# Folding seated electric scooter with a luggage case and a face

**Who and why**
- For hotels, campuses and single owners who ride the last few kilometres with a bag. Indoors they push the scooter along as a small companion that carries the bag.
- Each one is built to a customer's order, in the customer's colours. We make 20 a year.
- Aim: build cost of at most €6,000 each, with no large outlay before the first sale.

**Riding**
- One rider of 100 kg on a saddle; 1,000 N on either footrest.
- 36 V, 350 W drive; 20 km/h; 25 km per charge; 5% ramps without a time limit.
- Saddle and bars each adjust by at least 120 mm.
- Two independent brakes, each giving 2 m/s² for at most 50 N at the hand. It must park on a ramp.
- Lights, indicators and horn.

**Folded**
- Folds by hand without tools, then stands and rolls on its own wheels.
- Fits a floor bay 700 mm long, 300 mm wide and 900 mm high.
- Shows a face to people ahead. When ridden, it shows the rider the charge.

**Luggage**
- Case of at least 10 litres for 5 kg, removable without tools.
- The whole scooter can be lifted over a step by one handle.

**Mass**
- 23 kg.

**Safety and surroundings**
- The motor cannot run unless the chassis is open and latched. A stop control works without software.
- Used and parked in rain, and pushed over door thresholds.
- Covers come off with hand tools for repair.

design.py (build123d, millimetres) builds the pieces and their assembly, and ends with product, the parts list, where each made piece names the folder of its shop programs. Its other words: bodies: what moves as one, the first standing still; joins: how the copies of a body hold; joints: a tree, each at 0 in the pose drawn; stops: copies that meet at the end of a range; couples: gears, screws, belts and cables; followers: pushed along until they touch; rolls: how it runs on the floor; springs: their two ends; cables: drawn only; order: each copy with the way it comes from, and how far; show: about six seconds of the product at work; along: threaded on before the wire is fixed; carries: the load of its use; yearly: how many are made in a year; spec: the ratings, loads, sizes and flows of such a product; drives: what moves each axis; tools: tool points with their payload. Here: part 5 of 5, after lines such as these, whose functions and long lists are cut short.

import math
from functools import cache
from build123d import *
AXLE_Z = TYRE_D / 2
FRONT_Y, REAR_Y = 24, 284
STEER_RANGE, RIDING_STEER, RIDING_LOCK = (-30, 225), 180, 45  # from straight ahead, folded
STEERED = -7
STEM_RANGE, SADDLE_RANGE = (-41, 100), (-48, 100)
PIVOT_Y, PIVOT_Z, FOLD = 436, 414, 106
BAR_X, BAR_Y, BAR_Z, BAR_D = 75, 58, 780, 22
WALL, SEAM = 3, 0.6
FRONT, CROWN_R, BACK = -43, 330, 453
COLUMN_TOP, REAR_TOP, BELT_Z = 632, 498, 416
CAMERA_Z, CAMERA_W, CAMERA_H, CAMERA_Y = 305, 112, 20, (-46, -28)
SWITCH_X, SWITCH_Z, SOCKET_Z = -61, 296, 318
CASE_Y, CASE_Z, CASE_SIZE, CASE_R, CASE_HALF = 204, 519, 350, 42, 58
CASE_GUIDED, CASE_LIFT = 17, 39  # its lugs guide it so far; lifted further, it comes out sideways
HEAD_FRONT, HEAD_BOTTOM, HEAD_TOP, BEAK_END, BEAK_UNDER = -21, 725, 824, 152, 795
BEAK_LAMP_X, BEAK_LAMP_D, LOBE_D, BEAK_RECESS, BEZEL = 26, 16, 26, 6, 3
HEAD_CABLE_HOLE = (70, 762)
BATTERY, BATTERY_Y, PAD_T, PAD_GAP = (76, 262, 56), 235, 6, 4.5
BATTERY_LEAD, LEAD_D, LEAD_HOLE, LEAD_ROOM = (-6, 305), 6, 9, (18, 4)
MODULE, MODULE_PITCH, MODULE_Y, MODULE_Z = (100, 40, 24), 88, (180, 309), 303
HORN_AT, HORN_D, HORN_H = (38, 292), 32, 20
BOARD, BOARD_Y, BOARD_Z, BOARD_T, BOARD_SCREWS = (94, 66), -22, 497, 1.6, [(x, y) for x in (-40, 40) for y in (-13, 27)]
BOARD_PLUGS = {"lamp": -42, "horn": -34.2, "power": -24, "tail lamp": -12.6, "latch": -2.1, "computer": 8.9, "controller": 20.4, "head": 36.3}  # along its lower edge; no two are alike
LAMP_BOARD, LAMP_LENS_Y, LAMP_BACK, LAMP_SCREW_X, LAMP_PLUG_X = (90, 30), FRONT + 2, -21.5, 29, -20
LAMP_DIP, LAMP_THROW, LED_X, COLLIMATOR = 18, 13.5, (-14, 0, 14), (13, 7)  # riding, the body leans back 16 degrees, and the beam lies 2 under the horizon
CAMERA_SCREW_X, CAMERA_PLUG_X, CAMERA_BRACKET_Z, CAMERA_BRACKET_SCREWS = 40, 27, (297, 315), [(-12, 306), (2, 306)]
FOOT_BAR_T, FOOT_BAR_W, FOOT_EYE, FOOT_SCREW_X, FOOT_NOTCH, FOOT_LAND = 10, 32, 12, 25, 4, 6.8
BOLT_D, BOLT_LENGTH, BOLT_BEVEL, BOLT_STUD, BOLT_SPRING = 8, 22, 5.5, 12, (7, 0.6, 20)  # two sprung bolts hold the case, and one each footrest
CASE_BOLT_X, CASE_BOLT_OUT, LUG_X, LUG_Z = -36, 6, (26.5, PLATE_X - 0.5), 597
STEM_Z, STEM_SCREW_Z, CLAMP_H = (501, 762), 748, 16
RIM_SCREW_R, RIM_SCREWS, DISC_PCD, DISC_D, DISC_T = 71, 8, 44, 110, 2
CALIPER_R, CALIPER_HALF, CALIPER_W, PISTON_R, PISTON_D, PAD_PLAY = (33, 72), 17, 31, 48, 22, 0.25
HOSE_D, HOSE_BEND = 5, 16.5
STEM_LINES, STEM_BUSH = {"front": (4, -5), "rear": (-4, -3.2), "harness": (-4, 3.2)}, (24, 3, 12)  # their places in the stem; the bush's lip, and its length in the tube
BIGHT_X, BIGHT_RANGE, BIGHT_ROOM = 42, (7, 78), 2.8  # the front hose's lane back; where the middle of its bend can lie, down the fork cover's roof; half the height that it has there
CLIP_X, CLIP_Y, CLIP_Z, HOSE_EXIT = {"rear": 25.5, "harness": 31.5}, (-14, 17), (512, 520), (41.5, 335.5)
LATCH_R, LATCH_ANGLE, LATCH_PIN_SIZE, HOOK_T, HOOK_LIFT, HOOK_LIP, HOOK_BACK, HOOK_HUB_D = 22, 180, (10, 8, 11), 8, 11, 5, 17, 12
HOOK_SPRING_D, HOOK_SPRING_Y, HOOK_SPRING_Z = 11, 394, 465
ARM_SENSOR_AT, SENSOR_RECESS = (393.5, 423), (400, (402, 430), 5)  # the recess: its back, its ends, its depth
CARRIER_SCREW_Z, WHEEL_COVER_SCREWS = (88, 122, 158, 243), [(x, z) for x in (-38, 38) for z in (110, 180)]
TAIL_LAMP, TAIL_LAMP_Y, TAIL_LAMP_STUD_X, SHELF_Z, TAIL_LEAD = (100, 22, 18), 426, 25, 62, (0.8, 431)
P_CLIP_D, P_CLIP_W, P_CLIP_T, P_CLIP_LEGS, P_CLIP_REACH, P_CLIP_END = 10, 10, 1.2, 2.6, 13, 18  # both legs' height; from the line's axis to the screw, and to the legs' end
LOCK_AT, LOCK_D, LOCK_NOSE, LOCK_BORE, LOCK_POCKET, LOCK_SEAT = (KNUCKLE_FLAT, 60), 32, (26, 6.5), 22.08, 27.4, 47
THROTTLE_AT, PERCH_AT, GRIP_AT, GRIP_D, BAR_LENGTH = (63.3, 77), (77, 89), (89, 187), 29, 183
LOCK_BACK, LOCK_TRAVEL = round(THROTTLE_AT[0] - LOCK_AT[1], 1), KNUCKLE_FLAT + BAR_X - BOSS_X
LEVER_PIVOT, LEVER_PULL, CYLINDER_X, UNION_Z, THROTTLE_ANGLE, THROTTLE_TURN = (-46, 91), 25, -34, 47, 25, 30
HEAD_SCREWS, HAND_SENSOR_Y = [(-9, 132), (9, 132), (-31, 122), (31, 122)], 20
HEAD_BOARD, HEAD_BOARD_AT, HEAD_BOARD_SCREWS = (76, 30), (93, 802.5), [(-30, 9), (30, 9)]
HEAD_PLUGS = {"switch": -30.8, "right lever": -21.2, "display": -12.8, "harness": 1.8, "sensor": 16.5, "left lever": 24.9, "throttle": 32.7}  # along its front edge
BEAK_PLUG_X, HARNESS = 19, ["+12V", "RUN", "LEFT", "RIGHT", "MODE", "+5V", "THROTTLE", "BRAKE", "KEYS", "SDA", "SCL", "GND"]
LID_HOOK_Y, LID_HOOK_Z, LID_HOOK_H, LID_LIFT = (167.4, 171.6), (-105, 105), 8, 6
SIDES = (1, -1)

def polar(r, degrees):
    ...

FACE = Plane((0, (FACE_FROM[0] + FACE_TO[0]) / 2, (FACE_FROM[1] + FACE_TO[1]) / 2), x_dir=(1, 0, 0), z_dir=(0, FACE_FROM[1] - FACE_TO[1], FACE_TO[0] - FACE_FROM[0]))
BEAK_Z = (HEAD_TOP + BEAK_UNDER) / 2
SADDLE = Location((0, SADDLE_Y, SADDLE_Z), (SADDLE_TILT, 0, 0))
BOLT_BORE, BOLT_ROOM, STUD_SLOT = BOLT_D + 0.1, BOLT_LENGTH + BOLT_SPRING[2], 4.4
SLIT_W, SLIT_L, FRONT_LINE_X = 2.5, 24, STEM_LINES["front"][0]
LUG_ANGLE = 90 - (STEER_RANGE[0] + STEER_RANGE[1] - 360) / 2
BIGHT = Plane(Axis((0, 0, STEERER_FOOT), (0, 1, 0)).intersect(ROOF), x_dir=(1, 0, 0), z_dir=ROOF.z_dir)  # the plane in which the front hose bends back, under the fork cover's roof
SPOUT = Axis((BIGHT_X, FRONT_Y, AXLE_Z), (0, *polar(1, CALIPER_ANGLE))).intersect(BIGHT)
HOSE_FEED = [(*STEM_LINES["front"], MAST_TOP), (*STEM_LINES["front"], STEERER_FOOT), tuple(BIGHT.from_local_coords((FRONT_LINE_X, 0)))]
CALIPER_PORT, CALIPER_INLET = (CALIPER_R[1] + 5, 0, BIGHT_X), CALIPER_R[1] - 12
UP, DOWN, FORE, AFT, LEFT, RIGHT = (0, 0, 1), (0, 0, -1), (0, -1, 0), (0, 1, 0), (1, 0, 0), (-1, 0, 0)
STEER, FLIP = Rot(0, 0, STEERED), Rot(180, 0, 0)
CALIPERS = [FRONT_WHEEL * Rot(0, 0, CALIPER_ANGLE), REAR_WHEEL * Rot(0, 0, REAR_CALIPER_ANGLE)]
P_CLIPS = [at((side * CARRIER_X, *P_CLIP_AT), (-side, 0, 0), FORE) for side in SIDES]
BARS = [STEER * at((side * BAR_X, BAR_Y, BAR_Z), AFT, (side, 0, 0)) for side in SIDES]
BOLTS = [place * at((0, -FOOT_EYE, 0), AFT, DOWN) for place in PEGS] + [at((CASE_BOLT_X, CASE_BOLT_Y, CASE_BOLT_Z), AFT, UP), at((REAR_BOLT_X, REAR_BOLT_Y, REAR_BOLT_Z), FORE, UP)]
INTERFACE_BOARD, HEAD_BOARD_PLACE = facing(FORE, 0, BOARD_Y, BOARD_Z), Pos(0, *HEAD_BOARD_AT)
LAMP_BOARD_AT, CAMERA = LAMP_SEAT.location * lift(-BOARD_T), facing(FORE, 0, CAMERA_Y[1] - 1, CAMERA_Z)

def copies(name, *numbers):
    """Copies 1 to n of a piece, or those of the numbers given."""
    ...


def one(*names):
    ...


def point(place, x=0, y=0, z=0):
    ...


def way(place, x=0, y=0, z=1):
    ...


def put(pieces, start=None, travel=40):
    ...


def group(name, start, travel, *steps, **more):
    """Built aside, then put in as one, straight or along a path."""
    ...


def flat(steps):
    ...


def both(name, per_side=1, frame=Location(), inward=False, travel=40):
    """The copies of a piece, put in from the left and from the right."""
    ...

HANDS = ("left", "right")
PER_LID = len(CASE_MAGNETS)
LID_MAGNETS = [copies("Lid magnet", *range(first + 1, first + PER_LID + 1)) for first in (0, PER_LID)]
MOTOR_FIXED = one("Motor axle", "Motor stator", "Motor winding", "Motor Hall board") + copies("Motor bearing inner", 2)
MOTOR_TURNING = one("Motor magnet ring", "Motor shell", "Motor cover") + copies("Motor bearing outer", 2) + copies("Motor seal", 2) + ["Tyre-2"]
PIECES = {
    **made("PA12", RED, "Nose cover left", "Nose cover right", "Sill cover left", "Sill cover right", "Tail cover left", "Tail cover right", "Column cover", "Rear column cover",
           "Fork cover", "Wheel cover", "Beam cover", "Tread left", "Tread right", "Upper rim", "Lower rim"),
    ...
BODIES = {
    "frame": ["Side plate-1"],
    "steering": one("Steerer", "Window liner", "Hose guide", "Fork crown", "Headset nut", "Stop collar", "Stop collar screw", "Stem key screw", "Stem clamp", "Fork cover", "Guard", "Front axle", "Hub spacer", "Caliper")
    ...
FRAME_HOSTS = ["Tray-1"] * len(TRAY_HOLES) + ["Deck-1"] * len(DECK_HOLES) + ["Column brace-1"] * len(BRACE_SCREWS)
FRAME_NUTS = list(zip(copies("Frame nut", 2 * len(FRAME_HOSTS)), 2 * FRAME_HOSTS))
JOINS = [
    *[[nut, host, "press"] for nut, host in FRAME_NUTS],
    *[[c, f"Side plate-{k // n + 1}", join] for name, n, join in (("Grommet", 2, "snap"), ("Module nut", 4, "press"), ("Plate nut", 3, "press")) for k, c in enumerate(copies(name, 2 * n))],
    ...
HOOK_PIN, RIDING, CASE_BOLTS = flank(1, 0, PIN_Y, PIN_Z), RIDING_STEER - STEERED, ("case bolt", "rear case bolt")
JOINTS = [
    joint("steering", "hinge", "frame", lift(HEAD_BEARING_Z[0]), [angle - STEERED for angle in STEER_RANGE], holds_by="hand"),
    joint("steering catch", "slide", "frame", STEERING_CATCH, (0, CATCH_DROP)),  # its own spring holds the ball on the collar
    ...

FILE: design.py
STOPS = [
    *[{"joint": "steering", "at": angle - STEERED, "between": ["Stop collar-1", "Stop block-1"]} for angle in STEER_RANGE],
    *[{"joint": "stem", "at": end, "between": ["Stem-1", "Stem key screw-1"]} for end in STEM_RANGE],
    {"joint": "saddle", "at": SADDLE_RANGE[0], "between": ["Post plug-1", "Post rest screw-1"]},
    {"joint": "saddle", "at": SADDLE_RANGE[1], "between": ["Post stop screw-1", "Post guide left-1"]},
    *[{"joint": "arm", "at": end, "between": ["Arm cheek-1", "Stop pin-1"]} for end in (0, FOLD)],
    {"joint": "hook", "at": 0, "between": ["Release hook-1", "Latch pin-1"]},
    {"joint": "hook", "at": -HOOK_LIFT, "between": ["Release hook-1", "Hook rest pin-1"]},
    *[{"joint": bolt, "at": end, "between": [f"Case bolt stud-{k}", host]} for k, (bolt, host) in enumerate(zip(CASE_BOLTS, ("Bearing block-2", "Bolt housing-1")), 1) for end in (-CASE_BOLT_OUT, 0)],
    *[stop for k, (hand, control) in enumerate(zip(HANDS, one("Throttle", "Bar switch")), 1) for stop in (
        {"joint": f"{hand} bar", "at": 90, "between": [f"Bar-{k}", "Cross bar-1"]},
        {"joint": f"{hand} lock", "at": -LOCK_BACK, "between": [f"Lock sleeve-{k}", control]},
        {"joint": f"{hand} lock", "at": LOCK_TRAVEL, "between": [f"Lock sleeve-{k}", "Head shell-1"]},
        {"joint": f"{hand} footrest", "at": 90, "between": [f"Footrest core-{k}", "Footrest bar-1"]},
        {"joint": f"{hand} footrest bolt", "at": 0, "between": [f"Footrest bolt stud-{k}", f"Footrest core-{k}"]},
        {"joint": f"{hand} footrest bolt", "at": FOOT_NOTCH, "between": [f"Spring bolt-{k}", "Footrest bar-1"]},
        {"joint": f"{hand} lid", "at": 0, "between": [f"Lower rim-{k}", "Case hood-1"]})],
]

SIDEWAYS, BACKWARD, FORWARD = way(STEER, 1, 0, 0), way(STEER, 0, 1, 0), way(STEER, 0, -1, 0)
OUTWARD = (LEFT, RIGHT)


def clinched(host):
    return [put([nut for nut, h in half if h == host], inward, 10) for half, inward in ((FRAME_NUTS[:len(FRAME_HOSTS)], RIGHT), (FRAME_NUTS[len(FRAME_HOSTS):], LEFT))]


def bearing(name, k, start):
    return put([f"{name} bearing outer-{k}", f"{name} bearing inner-{k}"], start, 15)


ORDER = flat([
    group("right plate", None, 0, put("Side plate-2"), put(copies("Grommet", 3, 4), RIGHT, 10), put(copies("Module nut", 5, 6, 7, 8) + copies("Plate nut", 4, 5, 6), LEFT, 10),
          put(one("Fuse box", "Converter", "Horn"), RIGHT), put(copies("Module screw", 5, 6, 7, 8), RIGHT), put("Horn screw-1", LEFT)),
    *[group(f"{level} block", LEFT, 120, put(f"Bearing block-{k}"), put(f"Block dowel-{k}", LEFT, 15), put(f"Block dowel-{k + 2}", RIGHT, 15), bearing("Head", k, start))
      for k, (level, start) in enumerate((("lower", DOWN), ("upper", UP)), 1)],
    group("stop block", LEFT, 120, put("Stop block-1"), put(one("Steering plunger", "Steering plunger pin"), AFT)),
    put(copies("Block screw", 5, 6, 7, 8) + copies("Stop block screw", 3, 4), RIGHT),
    group("tray", LEFT, 240, put("Tray-1"), clinched("Tray-1"), put(copies("Tray nut", 4), DOWN, 10), put("Footrest bar-1", DOWN), put(copies("Footrest bar screw", 2), UP), put("Battery pad-1", UP),
          put("Battery-1", UP, 80), group("battery hood", UP, 80, put("Battery hood-1"), put("Battery grommet-1", AFT, 10)), put(copies("Battery hood screw", 4), UP, 80)),
    group("deck", UP, 320, put("Deck-1"), clinched("Deck-1"), put(copies("Deck nut", 12), DOWN, 10)),
    group("brace", LEFT, 120, put("Column brace-1"), clinched("Column brace-1")),
    put(copies("Frame screw", 2 * len(FRAME_HOSTS))[len(FRAME_HOSTS):], RIGHT),
    group("rear column", LEFT, 120,
          group("arm", None, 0, put("Arm cheek-2"), put("Arm magnet-1", RIGHT, 10), put(copies("Latch pin", 2), LEFT, 50), put(copies("Cheek spacer", 2), LEFT), put(copies("Cheek screw", 3, 4), RIGHT),
                put("Arm cheek-1", LEFT), put(copies("Cheek screw", 2), LEFT), both("Pivot bush"), put("Pivot pin-1", LEFT, 90),
                group("hook", (0, -0.915, 0.403), 120, put("Release hook-1"), put("Hook hub-1", LEFT))),
          group("right guide", RIGHT, 120, put("Post guide right-1"), put("Post sleeve-2", UP), put(copies("Guide dowel", 3, 4), RIGHT, 15), put(one("Stop pin", "Hook rest pin"), LEFT, 80), put(one("Latch sensor", "Arm sensor"), LEFT),
                put(one("Latch sensor screw", "Arm sensor screw"), LEFT)),
          group("left guide", LEFT, 60, put("Post guide left-1"), put("Post sleeve-1", UP), put(copies("Guide dowel", 2), LEFT, 15), put("Bolt housing-1", RIGHT), put(copies("Bolt housing screw", 2), RIGHT))),
    put(copies("Guide screw", 5, 6, 7, 8), RIGHT),
    group("left plate", LEFT, 90, put("Side plate-1"), put(copies("Grommet", 2), LEFT, 10), put(copies("Module nut", 4) + copies("Plate nut", 3), RIGHT, 10),
          put(one("Motor controller", "Face computer"), LEFT), put(copies("Module screw", 4), LEFT)),
    put(copies("Block screw", 4) + copies("Stop block screw", 2) + copies("Frame screw", len(FRAME_HOSTS)) + copies("Guide screw", 4), LEFT),
    both("Post rest screw"), put("Stop collar-1", FORE, 80), put("Loop pocket-1", FORE, 80), both("Loop pocket screw", 2),
    group("board box", FORE, 80, put("Board carrier-1"), put("Interface board-1", FORE), put(copies("Board screw", 4), FORE)), both("Board carrier screw", 2),
    group("camera", FORE, 60, put("Camera bracket-1"), put(one("Camera", "Camera glass"), FORE), put(copies("Camera screw", 2), AFT)),
    both("Camera bracket screw", 2),

    group("fork", DOWN, 420, put("Fork crown-1"), put(copies("Fork leg", 2), DOWN), put("Steerer-1", UP), put("Window liner-1", way(STEER, -1, 0, 0), 15),
          put("Hose guide-1", DOWN, 220), put(copies("Hose guide screw", 2), DOWN, 15), put(one("Caliper", "Caliper piston"), way(STEER, -1, 0, 0), 30), put(copies("Caliper screw", 2), SIDEWAYS),
          group("front wheel", DOWN, 260, put("Front rim-1"), bearing("Front", 2, way(STEER, -1, 0, 0)), put("Tyre-1", SIDEWAYS, 70), put("Front rim cover-1", SIDEWAYS), put(copies("Rim screw", RIM_SCREWS), SIDEWAYS),
                put("Hub spacer-1", SIDEWAYS, 70), bearing("Front", 1, SIDEWAYS), put("Brake disc-1", SIDEWAYS), put(copies("Brake screw", 6), SIDEWAYS), put("Front axle-1", SIDEWAYS, 140), both("Axle spacer", frame=STEER)),
          both("Front axle nut", frame=STEER),
          group("fork cover", UP, 620, put("Fork cover-1"), put("Guard-1", FORWARD), put(copies("Guard screw", 2), BACKWARD, 15)),
          put(copies("Fork cover screw", 4), UP, 15)),
    put("Headset nut-1", UP, 60), put("Stop collar screw-1", way(STEER * Rot(0, 0, LUG_ANGLE), 1, 0, 0), 45),
    put("Bolt spring-3", AFT), put("Spring bolt-3", AFT), put("Case bolt stud-1", UP),

    group("carrier", DOWN, 260, put("Carrier back-1"), both("Carrier side"), put("Lamp shelf-1", DOWN), put("Tail lamp-1", DOWN), put(copies("Tail lamp nut", 2), UP, 15),
          both("Stub axle"), both("Stub axle nut", inward=True, travel=20),
          *[group(f"{hand} auxiliary wheel", out, 40, put([f"Auxiliary hub-{k}", f"Auxiliary tyre-{k}"]), bearing("Auxiliary", 2 * k - 1, OUTWARD[2 - k]), put(f"Auxiliary spacer-{k}", out),
                  bearing("Auxiliary", 2 * k, out)) for k, (hand, out) in enumerate(zip(HANDS, OUTWARD), 1)],
          both("Stub axle screw"),
          put(copies("Caliper spacer", 2), RIGHT, 15), put(["Caliper-2", "Caliper piston-2"], RIGHT), put(copies("Rear caliper screw", 2), LEFT),
          group("motor", FORE, 200, put(MOTOR_FIXED + MOTOR_TURNING[:-1]), put("Tyre-2", LEFT, 110), put("Brake disc-2", LEFT, 50), put(copies("Brake screw", *range(7, 13)), LEFT)),
          both("Tab washer"), both("Anchor screw"), both("Motor axle nut"), both("P-clip", inward=True, travel=15), both("P-clip screw", inward=True, travel=15)),
    put(copies("Carrier screw", 2 * len(CARRIER_SCREW_Z)), AFT), put("Wheel cover-1", AFT, 280), put(copies("Wheel cover screw", 4), AFT),
    put("Beam cover-1", AFT, 60), put("Hook pin-1", LEFT, 130), put("Hook spring-1", UP),
    put("Rear column cover-1", UP, 150), both("Hook pin screw"), put("Bolt spring-4", FORE), put("Spring bolt-4", FORE), put("Case bolt stud-2", UP),

    put(one("Post clamp left", "Post clamp right"), UP), group("hook handle", RIGHT, 40, put("Hook handle-2"), put("Hook handle screw-1", LEFT)), put("Hook handle-1", LEFT),
    *[group(f"{hand} post", UP, 200, put(f"Saddle post-{k}"), put(f"Post plug-{k}", DOWN)) for k, hand in enumerate(HANDS, 1)], both("Post stop screw"),
    group("saddle", UP, 60, put("Saddle yoke-1"), put("Saddle plate-1", way(SADDLE)), put(copies("Yoke screw", 2), way(SADDLE)), put("Saddle shroud-1", DOWN, 100),
          group("cushion", way(SADDLE), 40, put("Saddle pan-1"), put(copies("Saddle insert", 4), way(SADDLE * FLIP), 12), put("Saddle foam-1", way(SADDLE)), put("Saddle fabric-1", way(SADDLE), 70)),
          put(copies("Saddle screw", 4), way(SADDLE * FLIP), 18)),

    put("Board hood-1", FORE), put(copies("Board hood screw", 2), FORE),
    group("column cover", FORE, 90, put("Column cover-1"), put(copies("Column insert", 2), AFT, 12), put("Lamp lens-1", FORE),
          group("lamp", way(LAMP_BOARD_AT * FLIP), 15, put("Lamp board-1"), put(copies("Collimator", len(LED_X)), way(LAMP_BOARD_AT), 10)), put(copies("Lamp board screw", 2), way(LAMP_BOARD_AT * FLIP), 15)),
    put(copies("Column screw", 2), AFT),
    put("Nose cover left-1", LEFT, 90), put("Nose cover right-1", RIGHT, 90), put("Sill cover left-1", LEFT, 90), put("Sill cover right-1", RIGHT, 90),
    put("Tail cover left-1", LEFT, 90),
    group("right tail cover", RIGHT, 90, put("Tail cover right-1"), put(one("Main switch", "Charge socket"), AFT), put("Socket nut-1", FORE, 15), put("Socket cap-1", AFT, 10)),
    put(copies("Cover screw", 12), UP),
    *[step for k, (hand, out) in enumerate(zip(HANDS, OUTWARD), 1) for step in (
        put(f"Footrest wave washer-{k}", UP, 10), group(f"{hand} footrest", out, 40, put(f"Footrest core-{k}"), put(f"Bolt spring-{k}", AFT, 70), put(f"Spring bolt-{k}", AFT, 50)),
        put(f"Footrest pin-{k}", DOWN, 25), put(f"Tread {hand}-1", out), put(f"Footrest bolt stud-{k}", DOWN, 20))],

    put("Stem clamp-1", UP),
    group("head", UP, 180, put("Head bracket-1"), put("Stem-1", DOWN), put("Stem bush-1", DOWN, 20), both("Stem screw", frame=STEER), put("Head shell-1", DOWN, 340), put(copies("Head shell screw", 2), DOWN, 15), both("Hatch screw", frame=STEER),
          put("Cross bar-1", SIDEWAYS, 160), put(copies("Cross bar screw", 2), UP), both("Boss ring", frame=STEER), put(copies("Indicator lamp", 2), UP),
          put("Head board-1", UP), put(copies("Head board screw", 2), UP),
          group("head cover", None, [way(STEER, 0, -9, 0), [0, 0, 120]], put("Head cover-1"), put("Window-1", way(STEER * FACE.location)), put("Display-1", way(STEER * FACE.location * FLIP), 12),
                put("Hand sensor-1", DOWN, 10)),
          put(copies("Head cover screw", 4), DOWN, 15),
          *[group(f"{hand} bar", way(STEER, side, 0, 0), 80, put(f"Bar-{k}"), put(f"Lock sleeve-{k}", BACKWARD, 190), put(f"Lock spring-{k}", BACKWARD, 150), put(control, BACKWARD, 130),
                  put([f"Lever perch-{k}", f"Lever blade-{k}"], BACKWARD, 120), put(copies("Pinch screw", k, k + 2), (0, 0, -side), 20), put(f"Grip-{k}", BACKWARD, 110))
            for k, (hand, side, control) in enumerate(zip(HANDS, SIDES, (one("Throttle", "Throttle paddle"), one("Bar switch"))), 1)],
          put(copies("Bar pin", 2), UP, 30)),
    put("Stem key screw-1", BACKWARD, 20),

    group("case", None, [[0, 0, CASE_LIFT], [220, 0, 0]], put("Case hood-1"), put("Case handle-1", UP), put(copies("Handle screw", 4), DOWN), put("Case base-1", DOWN), both("Case magnet", PER_LID, travel=10),
          *[group(f"{hand} lid", None, [[0, 0, LID_LIFT - 0.25], [40 * side, 0, 0]], put(f"Ribbed panel-{k}"), put([f"Upper rim-{k}", f"Lower rim-{k}"], OUTWARD[k - 1]), put(LID_MAGNETS[k - 1], OUTWARD[2 - k], 10))
            for k, (hand, side) in enumerate(zip(HANDS, SIDES), 1)], aside={c: way(place, z=-CASE_BOLT_OUT) for bolt, place in zip(CASE_BOLTS, BOLTS[2:]) for c in BODIES[bolt]}),
])


def cable(d, *legs, finish="black rubber"):
    """Legs are (body, place, corners); each corner is rounded as far as its neighbours leave room: to 3.3 d, in the loops at the bars to 10 d."""
    bodies, corners = zip(*[(body, Vector(point(place, *corner))) for body, place, listed in legs for corner in listed])
    runs = [b - a for a, b in zip(corners, corners[1:])]
    turns = [0] + [math.tan(math.radians(a.get_angle(b)) / 2) for a, b in zip(runs, runs[1:])] + [0]
    room = [run.length / (turns[k] + turns[k + 1] + 1e-9) for k, run in enumerate(runs)]
    stations = [(bodies[0], corners[0], runs[0])]
    for k in range(1, len(runs)):
        reach = turns[k] * min((10 if CASE_Z + 150 < corners[k].Z < HEAD_BOTTOM else 3.3) * d, room[k - 1], room[k])
        before, after = runs[k - 1].normalized(), runs[k].normalized()
        middle = [(bodies[k], corners[k] + (after - before).normalized() * reach * (math.hypot(1, turns[k]) - 1) / turns[k], before + after)] if turns[k] > 0.9 else []
        stations += [(bodies[k], corners[k] - before * reach, before), *middle, (bodies[k], corners[k] + after * reach, after)]
    stations.append((bodies[-1], corners[-1], runs[-1]))
    kept = stations[:1] + [s for s, following in zip(stations[1:], stations[2:]) if min((following[1] - s[1]).length, (s[1] - corners[0]).length) > 2] + stations[-1:]
    return {"d": d, "finish": finish, "through": [[body, [round(v, 2) for v in p], [round(v, 3) for v in run.normalized()]] for body, p, run in kept]}


def fixed(*corners, body="frame"):
    return body, Location(), corners


def steered(body, *corners):
    return body, STEER, corners


def socket(plug, aside=0):
    return point(INTERFACE_BOARD, BOARD_PLUGS[plug] + aside, -BOARD[1] / 2, 4)


def to_board(plug, x, z=304, aside=0):
    """Forward under the stop block, up a front corner of the column, in front of the loop pocket, and from below into a socket of the interface board."""
    end, behind = socket(plug, aside), z - 304
    return fixed((x, 58, z), (x, behind - 21.5, z), (x, behind - 21.5, 338), (x, behind - 34, 366), (end[0], behind - 34, 420), (end[0], behind - 34, 434), (*end[:2], 456), end)


def to_head_board(plug, y):
    """Over the cross bar into a socket of the head board."""
    x, z = HEAD_PLUGS[plug], HEAD_BOARD_AT[1] + 4
    return steered("stem", (x, y, z), (x, HEAD_BOARD_AT[0] - HEAD_BOARD[1] / 2, z))


def down_the_arm(x):
    """Up behind the case, over the arm's upper spacer, loose down between its cheeks, and out to the clip on its side of the carrier; the bight beyond pays out as the arm opens."""
    clip_x, y, z = point(P_CLIPS[x < 0], -P_CLIP_REACH, 0, P_CLIP_T + P_CLIP_D / 2)
    return fixed((x, 389, 379)), fixed((x, 434.3, 379), (x, 434.3, 248), (x, y, 246), (clip_x, y, z + 19), (clip_x, y, z - 18), body="arm")


def down_the_stem(line, top):
    """Straight down the stem, to the bush in its foot."""
    return steered("stem", (*STEM_LINES[line], top), (*STEM_LINES[line], STEM_Z[0] - STEM_BUSH[1]))


LOOP_R, LOOP_FROM, LOOP_STEPS, ARCH_Z = 22.5, (448, 424), 6, 538  # from the steering axis; where the line turns to the window, and where it turns down outside


def hanging(line, middle, deep):
    """Out of the steerer's window, in a loop that hangs across its front, and up through the clips. From window to clip the loop is over 100 mm longer than the taut way, which lets the stem rise;
    it deepens by 21 mm as the stem is lowered, and narrows as the steering turns to ride. The pocket is deep enough for both."""
    (x, y), clip, (front, back) = STEM_LINES[line], CLIP_X[line], CLIP_Y
    start, end = math.degrees(math.atan2(y, -LOOP_R)) % 360 + STEERED, math.degrees(math.atan2(front, clip)) % 360
    shares = [((1 - c) / 2, s) for c, s in (polar(1, 180 * (k + 0.5) / LOOP_STEPS) for k in range(LOOP_STEPS))]
    loop = [(*polar(LOOP_R + (clip - LOOP_R) * along_it**3, start + (end - start) * along_it), middle - deep * down) for along_it, down in shares]
    return (steered("steering", (x, y, LOOP_FROM[0]), (-LOOP_R, y, LOOP_FROM[1])), fixed(*loop[:LOOP_STEPS // 2], body="steering"),
            fixed(*loop[LOOP_STEPS // 2:], (clip, front, 455), (clip, front, ARCH_Z), (clip, back, ARCH_Z), (clip, back, 500)))


def hose_loop(side, line):
    """From a lever's master cylinder in a loop that reaches the open bar, up the head's flank, and down the stem."""
    hand, x = HANDS[side < 0], side * (BAR_X + CYLINDER_X)
    return (steered(f"{hand} lever", (x, BAR_Y + LEVER_PIVOT[1] - 5, BAR_Z)), steered(f"{hand} bar", (x, BAR_Y + UNION_Z - 20, BAR_Z)),
            steered("stem", (side * 48, 102, 702), (side * 34, 62, 702), (side * 29, 50, 740), (side * 29, 22, 744), (side * 31, 18, 787)), down_the_stem(line, 787))


def to_caliper(brake, place):
    return brake, place, [(CALIPER_INLET, *CALIPER_PORT[1:])]


def hand_loop(side, plug, under):
    """From a control under the bar in a loop to the side of the head."""
    return (steered(f"{HANDS[side < 0]} bar", (side * 80, 128, BAR_Z - under), (side * 88, 128, 708)),
            steered("stem", (side * 78, 76, 708), (side * 63, *HEAD_CABLE_HOLE), (side * 29, *HEAD_CABLE_HOLE), (side * 30, 40, 763)), to_head_board(plug, 40))


def lever_loop(side, low):
    """From a lever's cut-off switch in a loop under the head."""
    return (steered(f"{HANDS[side < 0]} bar", (side * 62, 141, BAR_Z - 6), (side * 76, 136, low + 10)),
            steered("stem", *[(side * x, y, z) for x, y, z in ((66, 62, low), (24, 46, 718), (21.5, 44, 752), (21.5, 28, 760))]), to_head_board(f"{HANDS[side < 0]} lever", 30))


MODULE_END = MODULE[0] / 2 - 11
SILL_FRONT, SILL_BACK, GREY = MODULE_Y[0] - MODULE_END, MODULE_Y[1] + MODULE_END, "light grey plastic"
BIGHT_END = BIGHT_RANGE[0] + STEM_RANGE[1] / 2 + (BIGHT_X - FRONT_LINE_X) / 2  # the stem's 100 up and 41 down roll the front hose's bend 50 and 21 along its tray
# Rails: 36 V from the battery, through the 25 A fuse and the main relay that the main switch holds in (1 A fuse), to the converter (5 A fuse) and, through the drive relay, to the controller
# (15 A; 30 A in the phases); 12 V 2 A and 5 V 5 A from the converter; 42 V 2 A from the capped charge socket through the blocking diode and the 3 A fuse to the battery's protection board.
# Hub motor and its Hall sensors: controller, motor cable. Throttle, lever switches, bar switch (left, right, horn; both arrows together: 6 km/h), front lamps, display and hand sensor: head board, harness.
# Stop button, on the bar switch: it carries the 12 V of the drive relay's coil, through harness, interface board and relay lead, and so cuts the controller's supply without any processor.
# The motor drives only with a rider's thumb on the throttle; the face computer can't command it, and folded, the scooter is pushed. On the interface board, three transistors hold the controller's
# enable low, whatever the processor does, unless the arm sensor sees the arm on its riding stop, the latch sensor sees the hook home, and both levers are released; a broken lead reads as not so.
# The levers' switches also reach the controller's brake input. The relay lead brings the pack's voltage to the interface board, and the display shows the charge.
# Head lamp, tail lamp with the rear indicators, horn: interface board. Camera, display and hand sensor: face computer.
# Both brakes are hydraulic, through braided PTFE hose with a least bend radius of 13.
CABLES = [
    cable(LEAD_D, fixed((BATTERY_LEAD[0], BATTERY_Y + BATTERY[1] / 2, BATTERY_LEAD[1]), (BATTERY_LEAD[0], 392, BATTERY_LEAD[1]), (-68, 390, 307), (-68, SILL_BACK, 305))),  # battery to fuse box
    cable(6, fixed((-66, SILL_BACK, 293), (-66, 386, 297), (66, 386, 297), (66, SILL_BACK, 293))),  # fuse box to controller
    cable(3, fixed((SWITCH_X, BACK - 17, SWITCH_Z), (SWITCH_X, 425, SWITCH_Z), (-60, 410, 312), (-60, SILL_BACK, 313))),  # main switch
    cable(4, fixed((SWITCH_X, BACK - 13, SOCKET_Z), (SWITCH_X, 410, SOCKET_Z), (-69, 380, 317), (-69, SILL_BACK, 317))),  # charge socket
    cable(4, fixed((-66, MODULE_Y[1] - MODULE_END, 314), (-66, MODULE_Y[0] + MODULE_END, 314))),  # fuse box to converter
    cable(7, fixed((70, SILL_BACK, 306), (70, 389, 306.5), (-4.9, 389, 306.5)), *down_the_arm(-4.9),
          fixed((-48, 412, 84), (-48, 356, 84), (-48, 330, AXLE_Z), (-48, REAR_Y + 2, AXLE_Z), body="arm")),  # motor
    cable(4, fixed((-66, SILL_FRONT, 298), (-66, 90, 298), (-38, 90, 298), (-22, 95, 284), (22, 95, 284), (38, 90, 298), (66, 90, 298), (66, SILL_FRONT, 298))),  # 5 V to the computer
    cable(4, fixed((68, SILL_FRONT, 306), (68, 89, 305), (CAMERA_PLUG_X, 89, 305), (CAMERA_PLUG_X, 30, CAMERA_Z), (CAMERA_PLUG_X, CAMERA_Y[1] - 1, CAMERA_Z))),  # camera
    cable(4, fixed((-68, SILL_FRONT, 306), (-68, 86, 304), (-40.8, 86, 304)), to_board("power", -40.8, aside=2)),
    cable(3, fixed((-62, MODULE_Y[1] - MODULE_END, 319), (-62, 256, 319), (-62, 232, 329), (-62, 125, 329), (-70, 84, 308), (-40.8, 84, 308)), to_board("power", -40.8, 307.7, -2)),  # relay lead
    cable(4, fixed((62, MODULE_Y[1] - MODULE_END, 319), (62, 256, 319), (62, 232, 329), (62, 125, 329), (72, 81, 304), (41.4, 81, 304)), to_board("controller", 41.4)),
    cable(4, fixed((70, SILL_FRONT, 291), (72, 84, 297), (36.5, 84, 297)), to_board("computer", 36.5)),
    cable(2.5, fixed((-63, HORN_AT[0] + HORN_D / 2, HORN_AT[1]), (-63, 70, 292), (-66, 81, 299), (-44.8, 81, 300)), to_board("horn", -44.8)),
    cable(3, fixed((-19.5, 391, 474), (-19.5, 391, 469), (-19, 382, 458), (-20, 382, 430), (-20, 380, 315), (-43.3, 376, 315), (-43.3, 98, 315), (-33, 78, 310)), to_board("latch", -33, aside=-1.5)),
    cable(2, fixed((-25, ARM_SENSOR_AT[0] - 5.5, 412), (-25, 381.5, 412), (-25, 381, 330), (-27, 374, 318.5), (-43.3, 372, 318.5), (-43.3, 98, 318.5), (-33, 78, 314)), to_board("latch", -36.6, 306.6, 1.5)),  # arm sensor
    cable(3, fixed((*TAIL_LEAD, SHELF_Z), (*TAIL_LEAD, 90), (0.8, 434.3, 120), (0.8, 434.3, 379), body="arm"),
          fixed((0.8, 396, 379), (0.8, 396, 272), (-20, 393, 272), (-20, 374, 291), (-43.3, 373, 291), (-43.3, 90, 291), (-36.6, 76, 295)), to_board("tail lamp", -36.6)),
    cable(3, fixed(socket("lamp"), *[(BOARD_PLUGS["lamp"], y, z) for y, z in ((-26, 440), (-3, 440), (-3, 535), (17, 535), (17, 460))], (-22, 10, 460), (LAMP_PLUG_X, -8, 520)),
          ("frame", LAMP_BOARD_AT, [(LAMP_PLUG_X, -LAMP_BOARD[1] / 2 - out, -2.5) for out in (20, 0)])),  # head lamp, with 150 mm to spare for drawing the cover off
    cable(5, steered("stem", *to_head_board("harness", 40)[2][::-1]), down_the_stem("harness", HEAD_BOARD_AT[1] + 4), *hanging("harness", 401, 42),
          fixed((41, 15, 465), (41, 14, 441), (BOARD_PLUGS["head"], -26, 441), socket("head"))),
    cable(HOSE_D, *hose_loop(1, "front"), steered("steering", *HOSE_FEED[1:]), ("steering", STEER * BIGHT.location, [(x, BIGHT_END, 0) for x in (FRONT_LINE_X, BIGHT_X)]), steered("steering", tuple(SPOUT)),
          to_caliper("front brake", CALIPERS[0]), finish=GREY),
    cable(HOSE_D, *hose_loop(-1, "rear"), *hanging("rear", 397, 29),
          fixed((CLIP_X["rear"], CLIP_Y[1], 440), (HOSE_EXIT[0], 10, 400), (HOSE_EXIT[0], 4, HOSE_EXIT[1]), (HOSE_EXIT[0], 58, HOSE_EXIT[1]), (43.3, 84, 314), (43.3, 376, 314), (5.8, 389, 318)), *down_the_arm(5.8),
          fixed((55, 395, 105), (BIGHT_X, 430, 105), body="arm"), ("arm", CALIPERS[1], [(CALIPER_PORT[0] + 72, *CALIPER_PORT[1:])]), to_caliper("rear brake", CALIPERS[1]), finish=GREY),
    cable(3.5, *hand_loop(1, "throttle", 19.3)), cable(3.5, *hand_loop(-1, "switch", 14.6)),
    *[cable(3.5, *lever_loop(side, low)) for side, low in zip(SIDES, (690, 702))],  # lever switches; the right loop hangs over the case
    *[cable(2.5, steered("stem", (side * BEAK_LAMP_X, BEAK_END - 11.5, BEAK_Z), (side * BEAK_LAMP_X, 134, BEAK_Z), (side * BEAK_PLUG_X, 122, HEAD_BOARD_AT[1] + 4),
                         (side * BEAK_PLUG_X, HEAD_BOARD_AT[0] + HEAD_BOARD[1] / 2, HEAD_BOARD_AT[1] + 4))) for side in SIDES],  # front lamps
    cable(2.5, ("stem", STEER * FACE.location, [(HEAD_PLUGS["display"], 0, -8.5), (HEAD_PLUGS["display"], 0, -15)]), to_head_board("display", 40)),
    cable(1.5, steered("stem", (5, HAND_SENSOR_Y, 819), (5, HAND_SENSOR_Y, 812)), to_head_board("sensor", 55)),
]

product = {
    "name": "Folding seated electric scooter",
    "yearly": 20,
    "pieces": PIECES,
    "bodies": BODIES,
    "joins": JOINS,
    "joints": JOINTS,
    "stops": STOPS,
    # A lever of 6 : 1 pushes an 11 mm master piston, and its oil two 22 mm pistons: 45 N of hand gives 41 N m at the wheel. Its parking lock holds the brake on
    "couples": [{"follows": "front brake", "drive": "left lever", "ratio": PAD_PLAY / LEVER_PULL, "cable": True},
                {"follows": "rear brake", "drive": "right lever", "ratio": PAD_PLAY / LEVER_PULL, "cable": True}],
    "followers": [{"joint": "beam cover", "between": ["Beam cover-1", "Wheel cover-1", "Arm cheek-1"], "toward": -1},
                  {"joint": "steering catch", "between": ["Steering plunger pin-1", "Stop collar-1"], "toward": 1}],
    "springs": [{"copy": "Hook spring-1", "from": ["hook", [0, HOOK_SPRING_Y, HOOK_SPRING_Z]], "to": ["frame", [0, HOOK_SPRING_Y, REAR_TOP - WALL]]},
                *[{"copy": f"Lock spring-{k}", "from": [f"{hand} lock", point(place, z=LOCK_SEAT)], "to": [f"{hand} bar", point(place, z=THROTTLE_AT[0])]}
                  for k, (hand, place) in enumerate(zip(HANDS, BARS), 1)],
                *[{"copy": f"Bolt spring-{k}", "from": [host, point(place, z=-BOLT_ROOM)], "to": [bolt, point(place, z=-BOLT_LENGTH)]}
                  for k, (place, host, bolt) in enumerate(zip(BOLTS, ("left footrest", "right footrest", "frame", "frame"), ("left footrest bolt", "right footrest bolt", *CASE_BOLTS)), 1)]],
    "rolls": {"along": [0, -1, 0], "wheels": [["front wheel", "Tyre-1"], ["rear wheel", "Tyre-2"], ["left auxiliary wheel", "Auxiliary tyre-1"], ["right auxiliary wheel", "Auxiliary tyre-2"]],
              "driven_by": "rear wheel"},
    # 350 W is 14 N m on a hill at 11 km/h, and 8 N m at 20 km/h
    "drives": [{"joint": "rear wheel", "by": ["Motor stator-1", "Motor magnet ring-1"], "rated": 14, "peak": 20, "speed": 2700, "brake": False}],

    "tools": [{"on": "Case base-1", "at": [0, CASE_Y, CASE_Z - 100], "payload_kg": 5}],
    "carries": [{"on": ["Saddle pan-1"], "newtons": 1000}],
    "cables": CABLES,
    "order": ORDER,
    "show": [{"move": {"rear wheel": 190}, "seconds": 1.5}, {"light": True, "seconds": 0.3}, {"move": {"steering": 40}, "seconds": 0.7},
             {"move": {"steering": 0, "stem": 90, "saddle": 60}, "seconds": 0.8}, {"move": {"hook": -HOOK_LIFT, "left lock": -LOCK_BACK, "right lock": -LOCK_BACK}, "seconds": 0.3},
             {"move": {"arm": FOLD, "steering": RIDING}, "seconds": 1.6},
             {"move": {"hook": 0, "left bar": 90, "right bar": 90, "left footrest": 90, "right footrest": 90}, "seconds": 0.8},
             {"move": {"left lock": LOCK_TRAVEL, "right lock": LOCK_TRAVEL, "left footrest bolt": FOOT_NOTCH, "right footrest bolt": FOOT_NOTCH, "throttle": THROTTLE_TURN, "rear wheel": 380}, "seconds": 1},
             {"move": {"throttle": 0, "left lever": LEVER_PULL, "right lever": LEVER_PULL}, "seconds": 0.4}],
    "spec": {"grams": 23000, "size": [None, 584, None], "volts": 36, "watts": 350, "loads": [{"on": "Footrest core-1", "newtons": 1000, "way": DOWN}]},
}
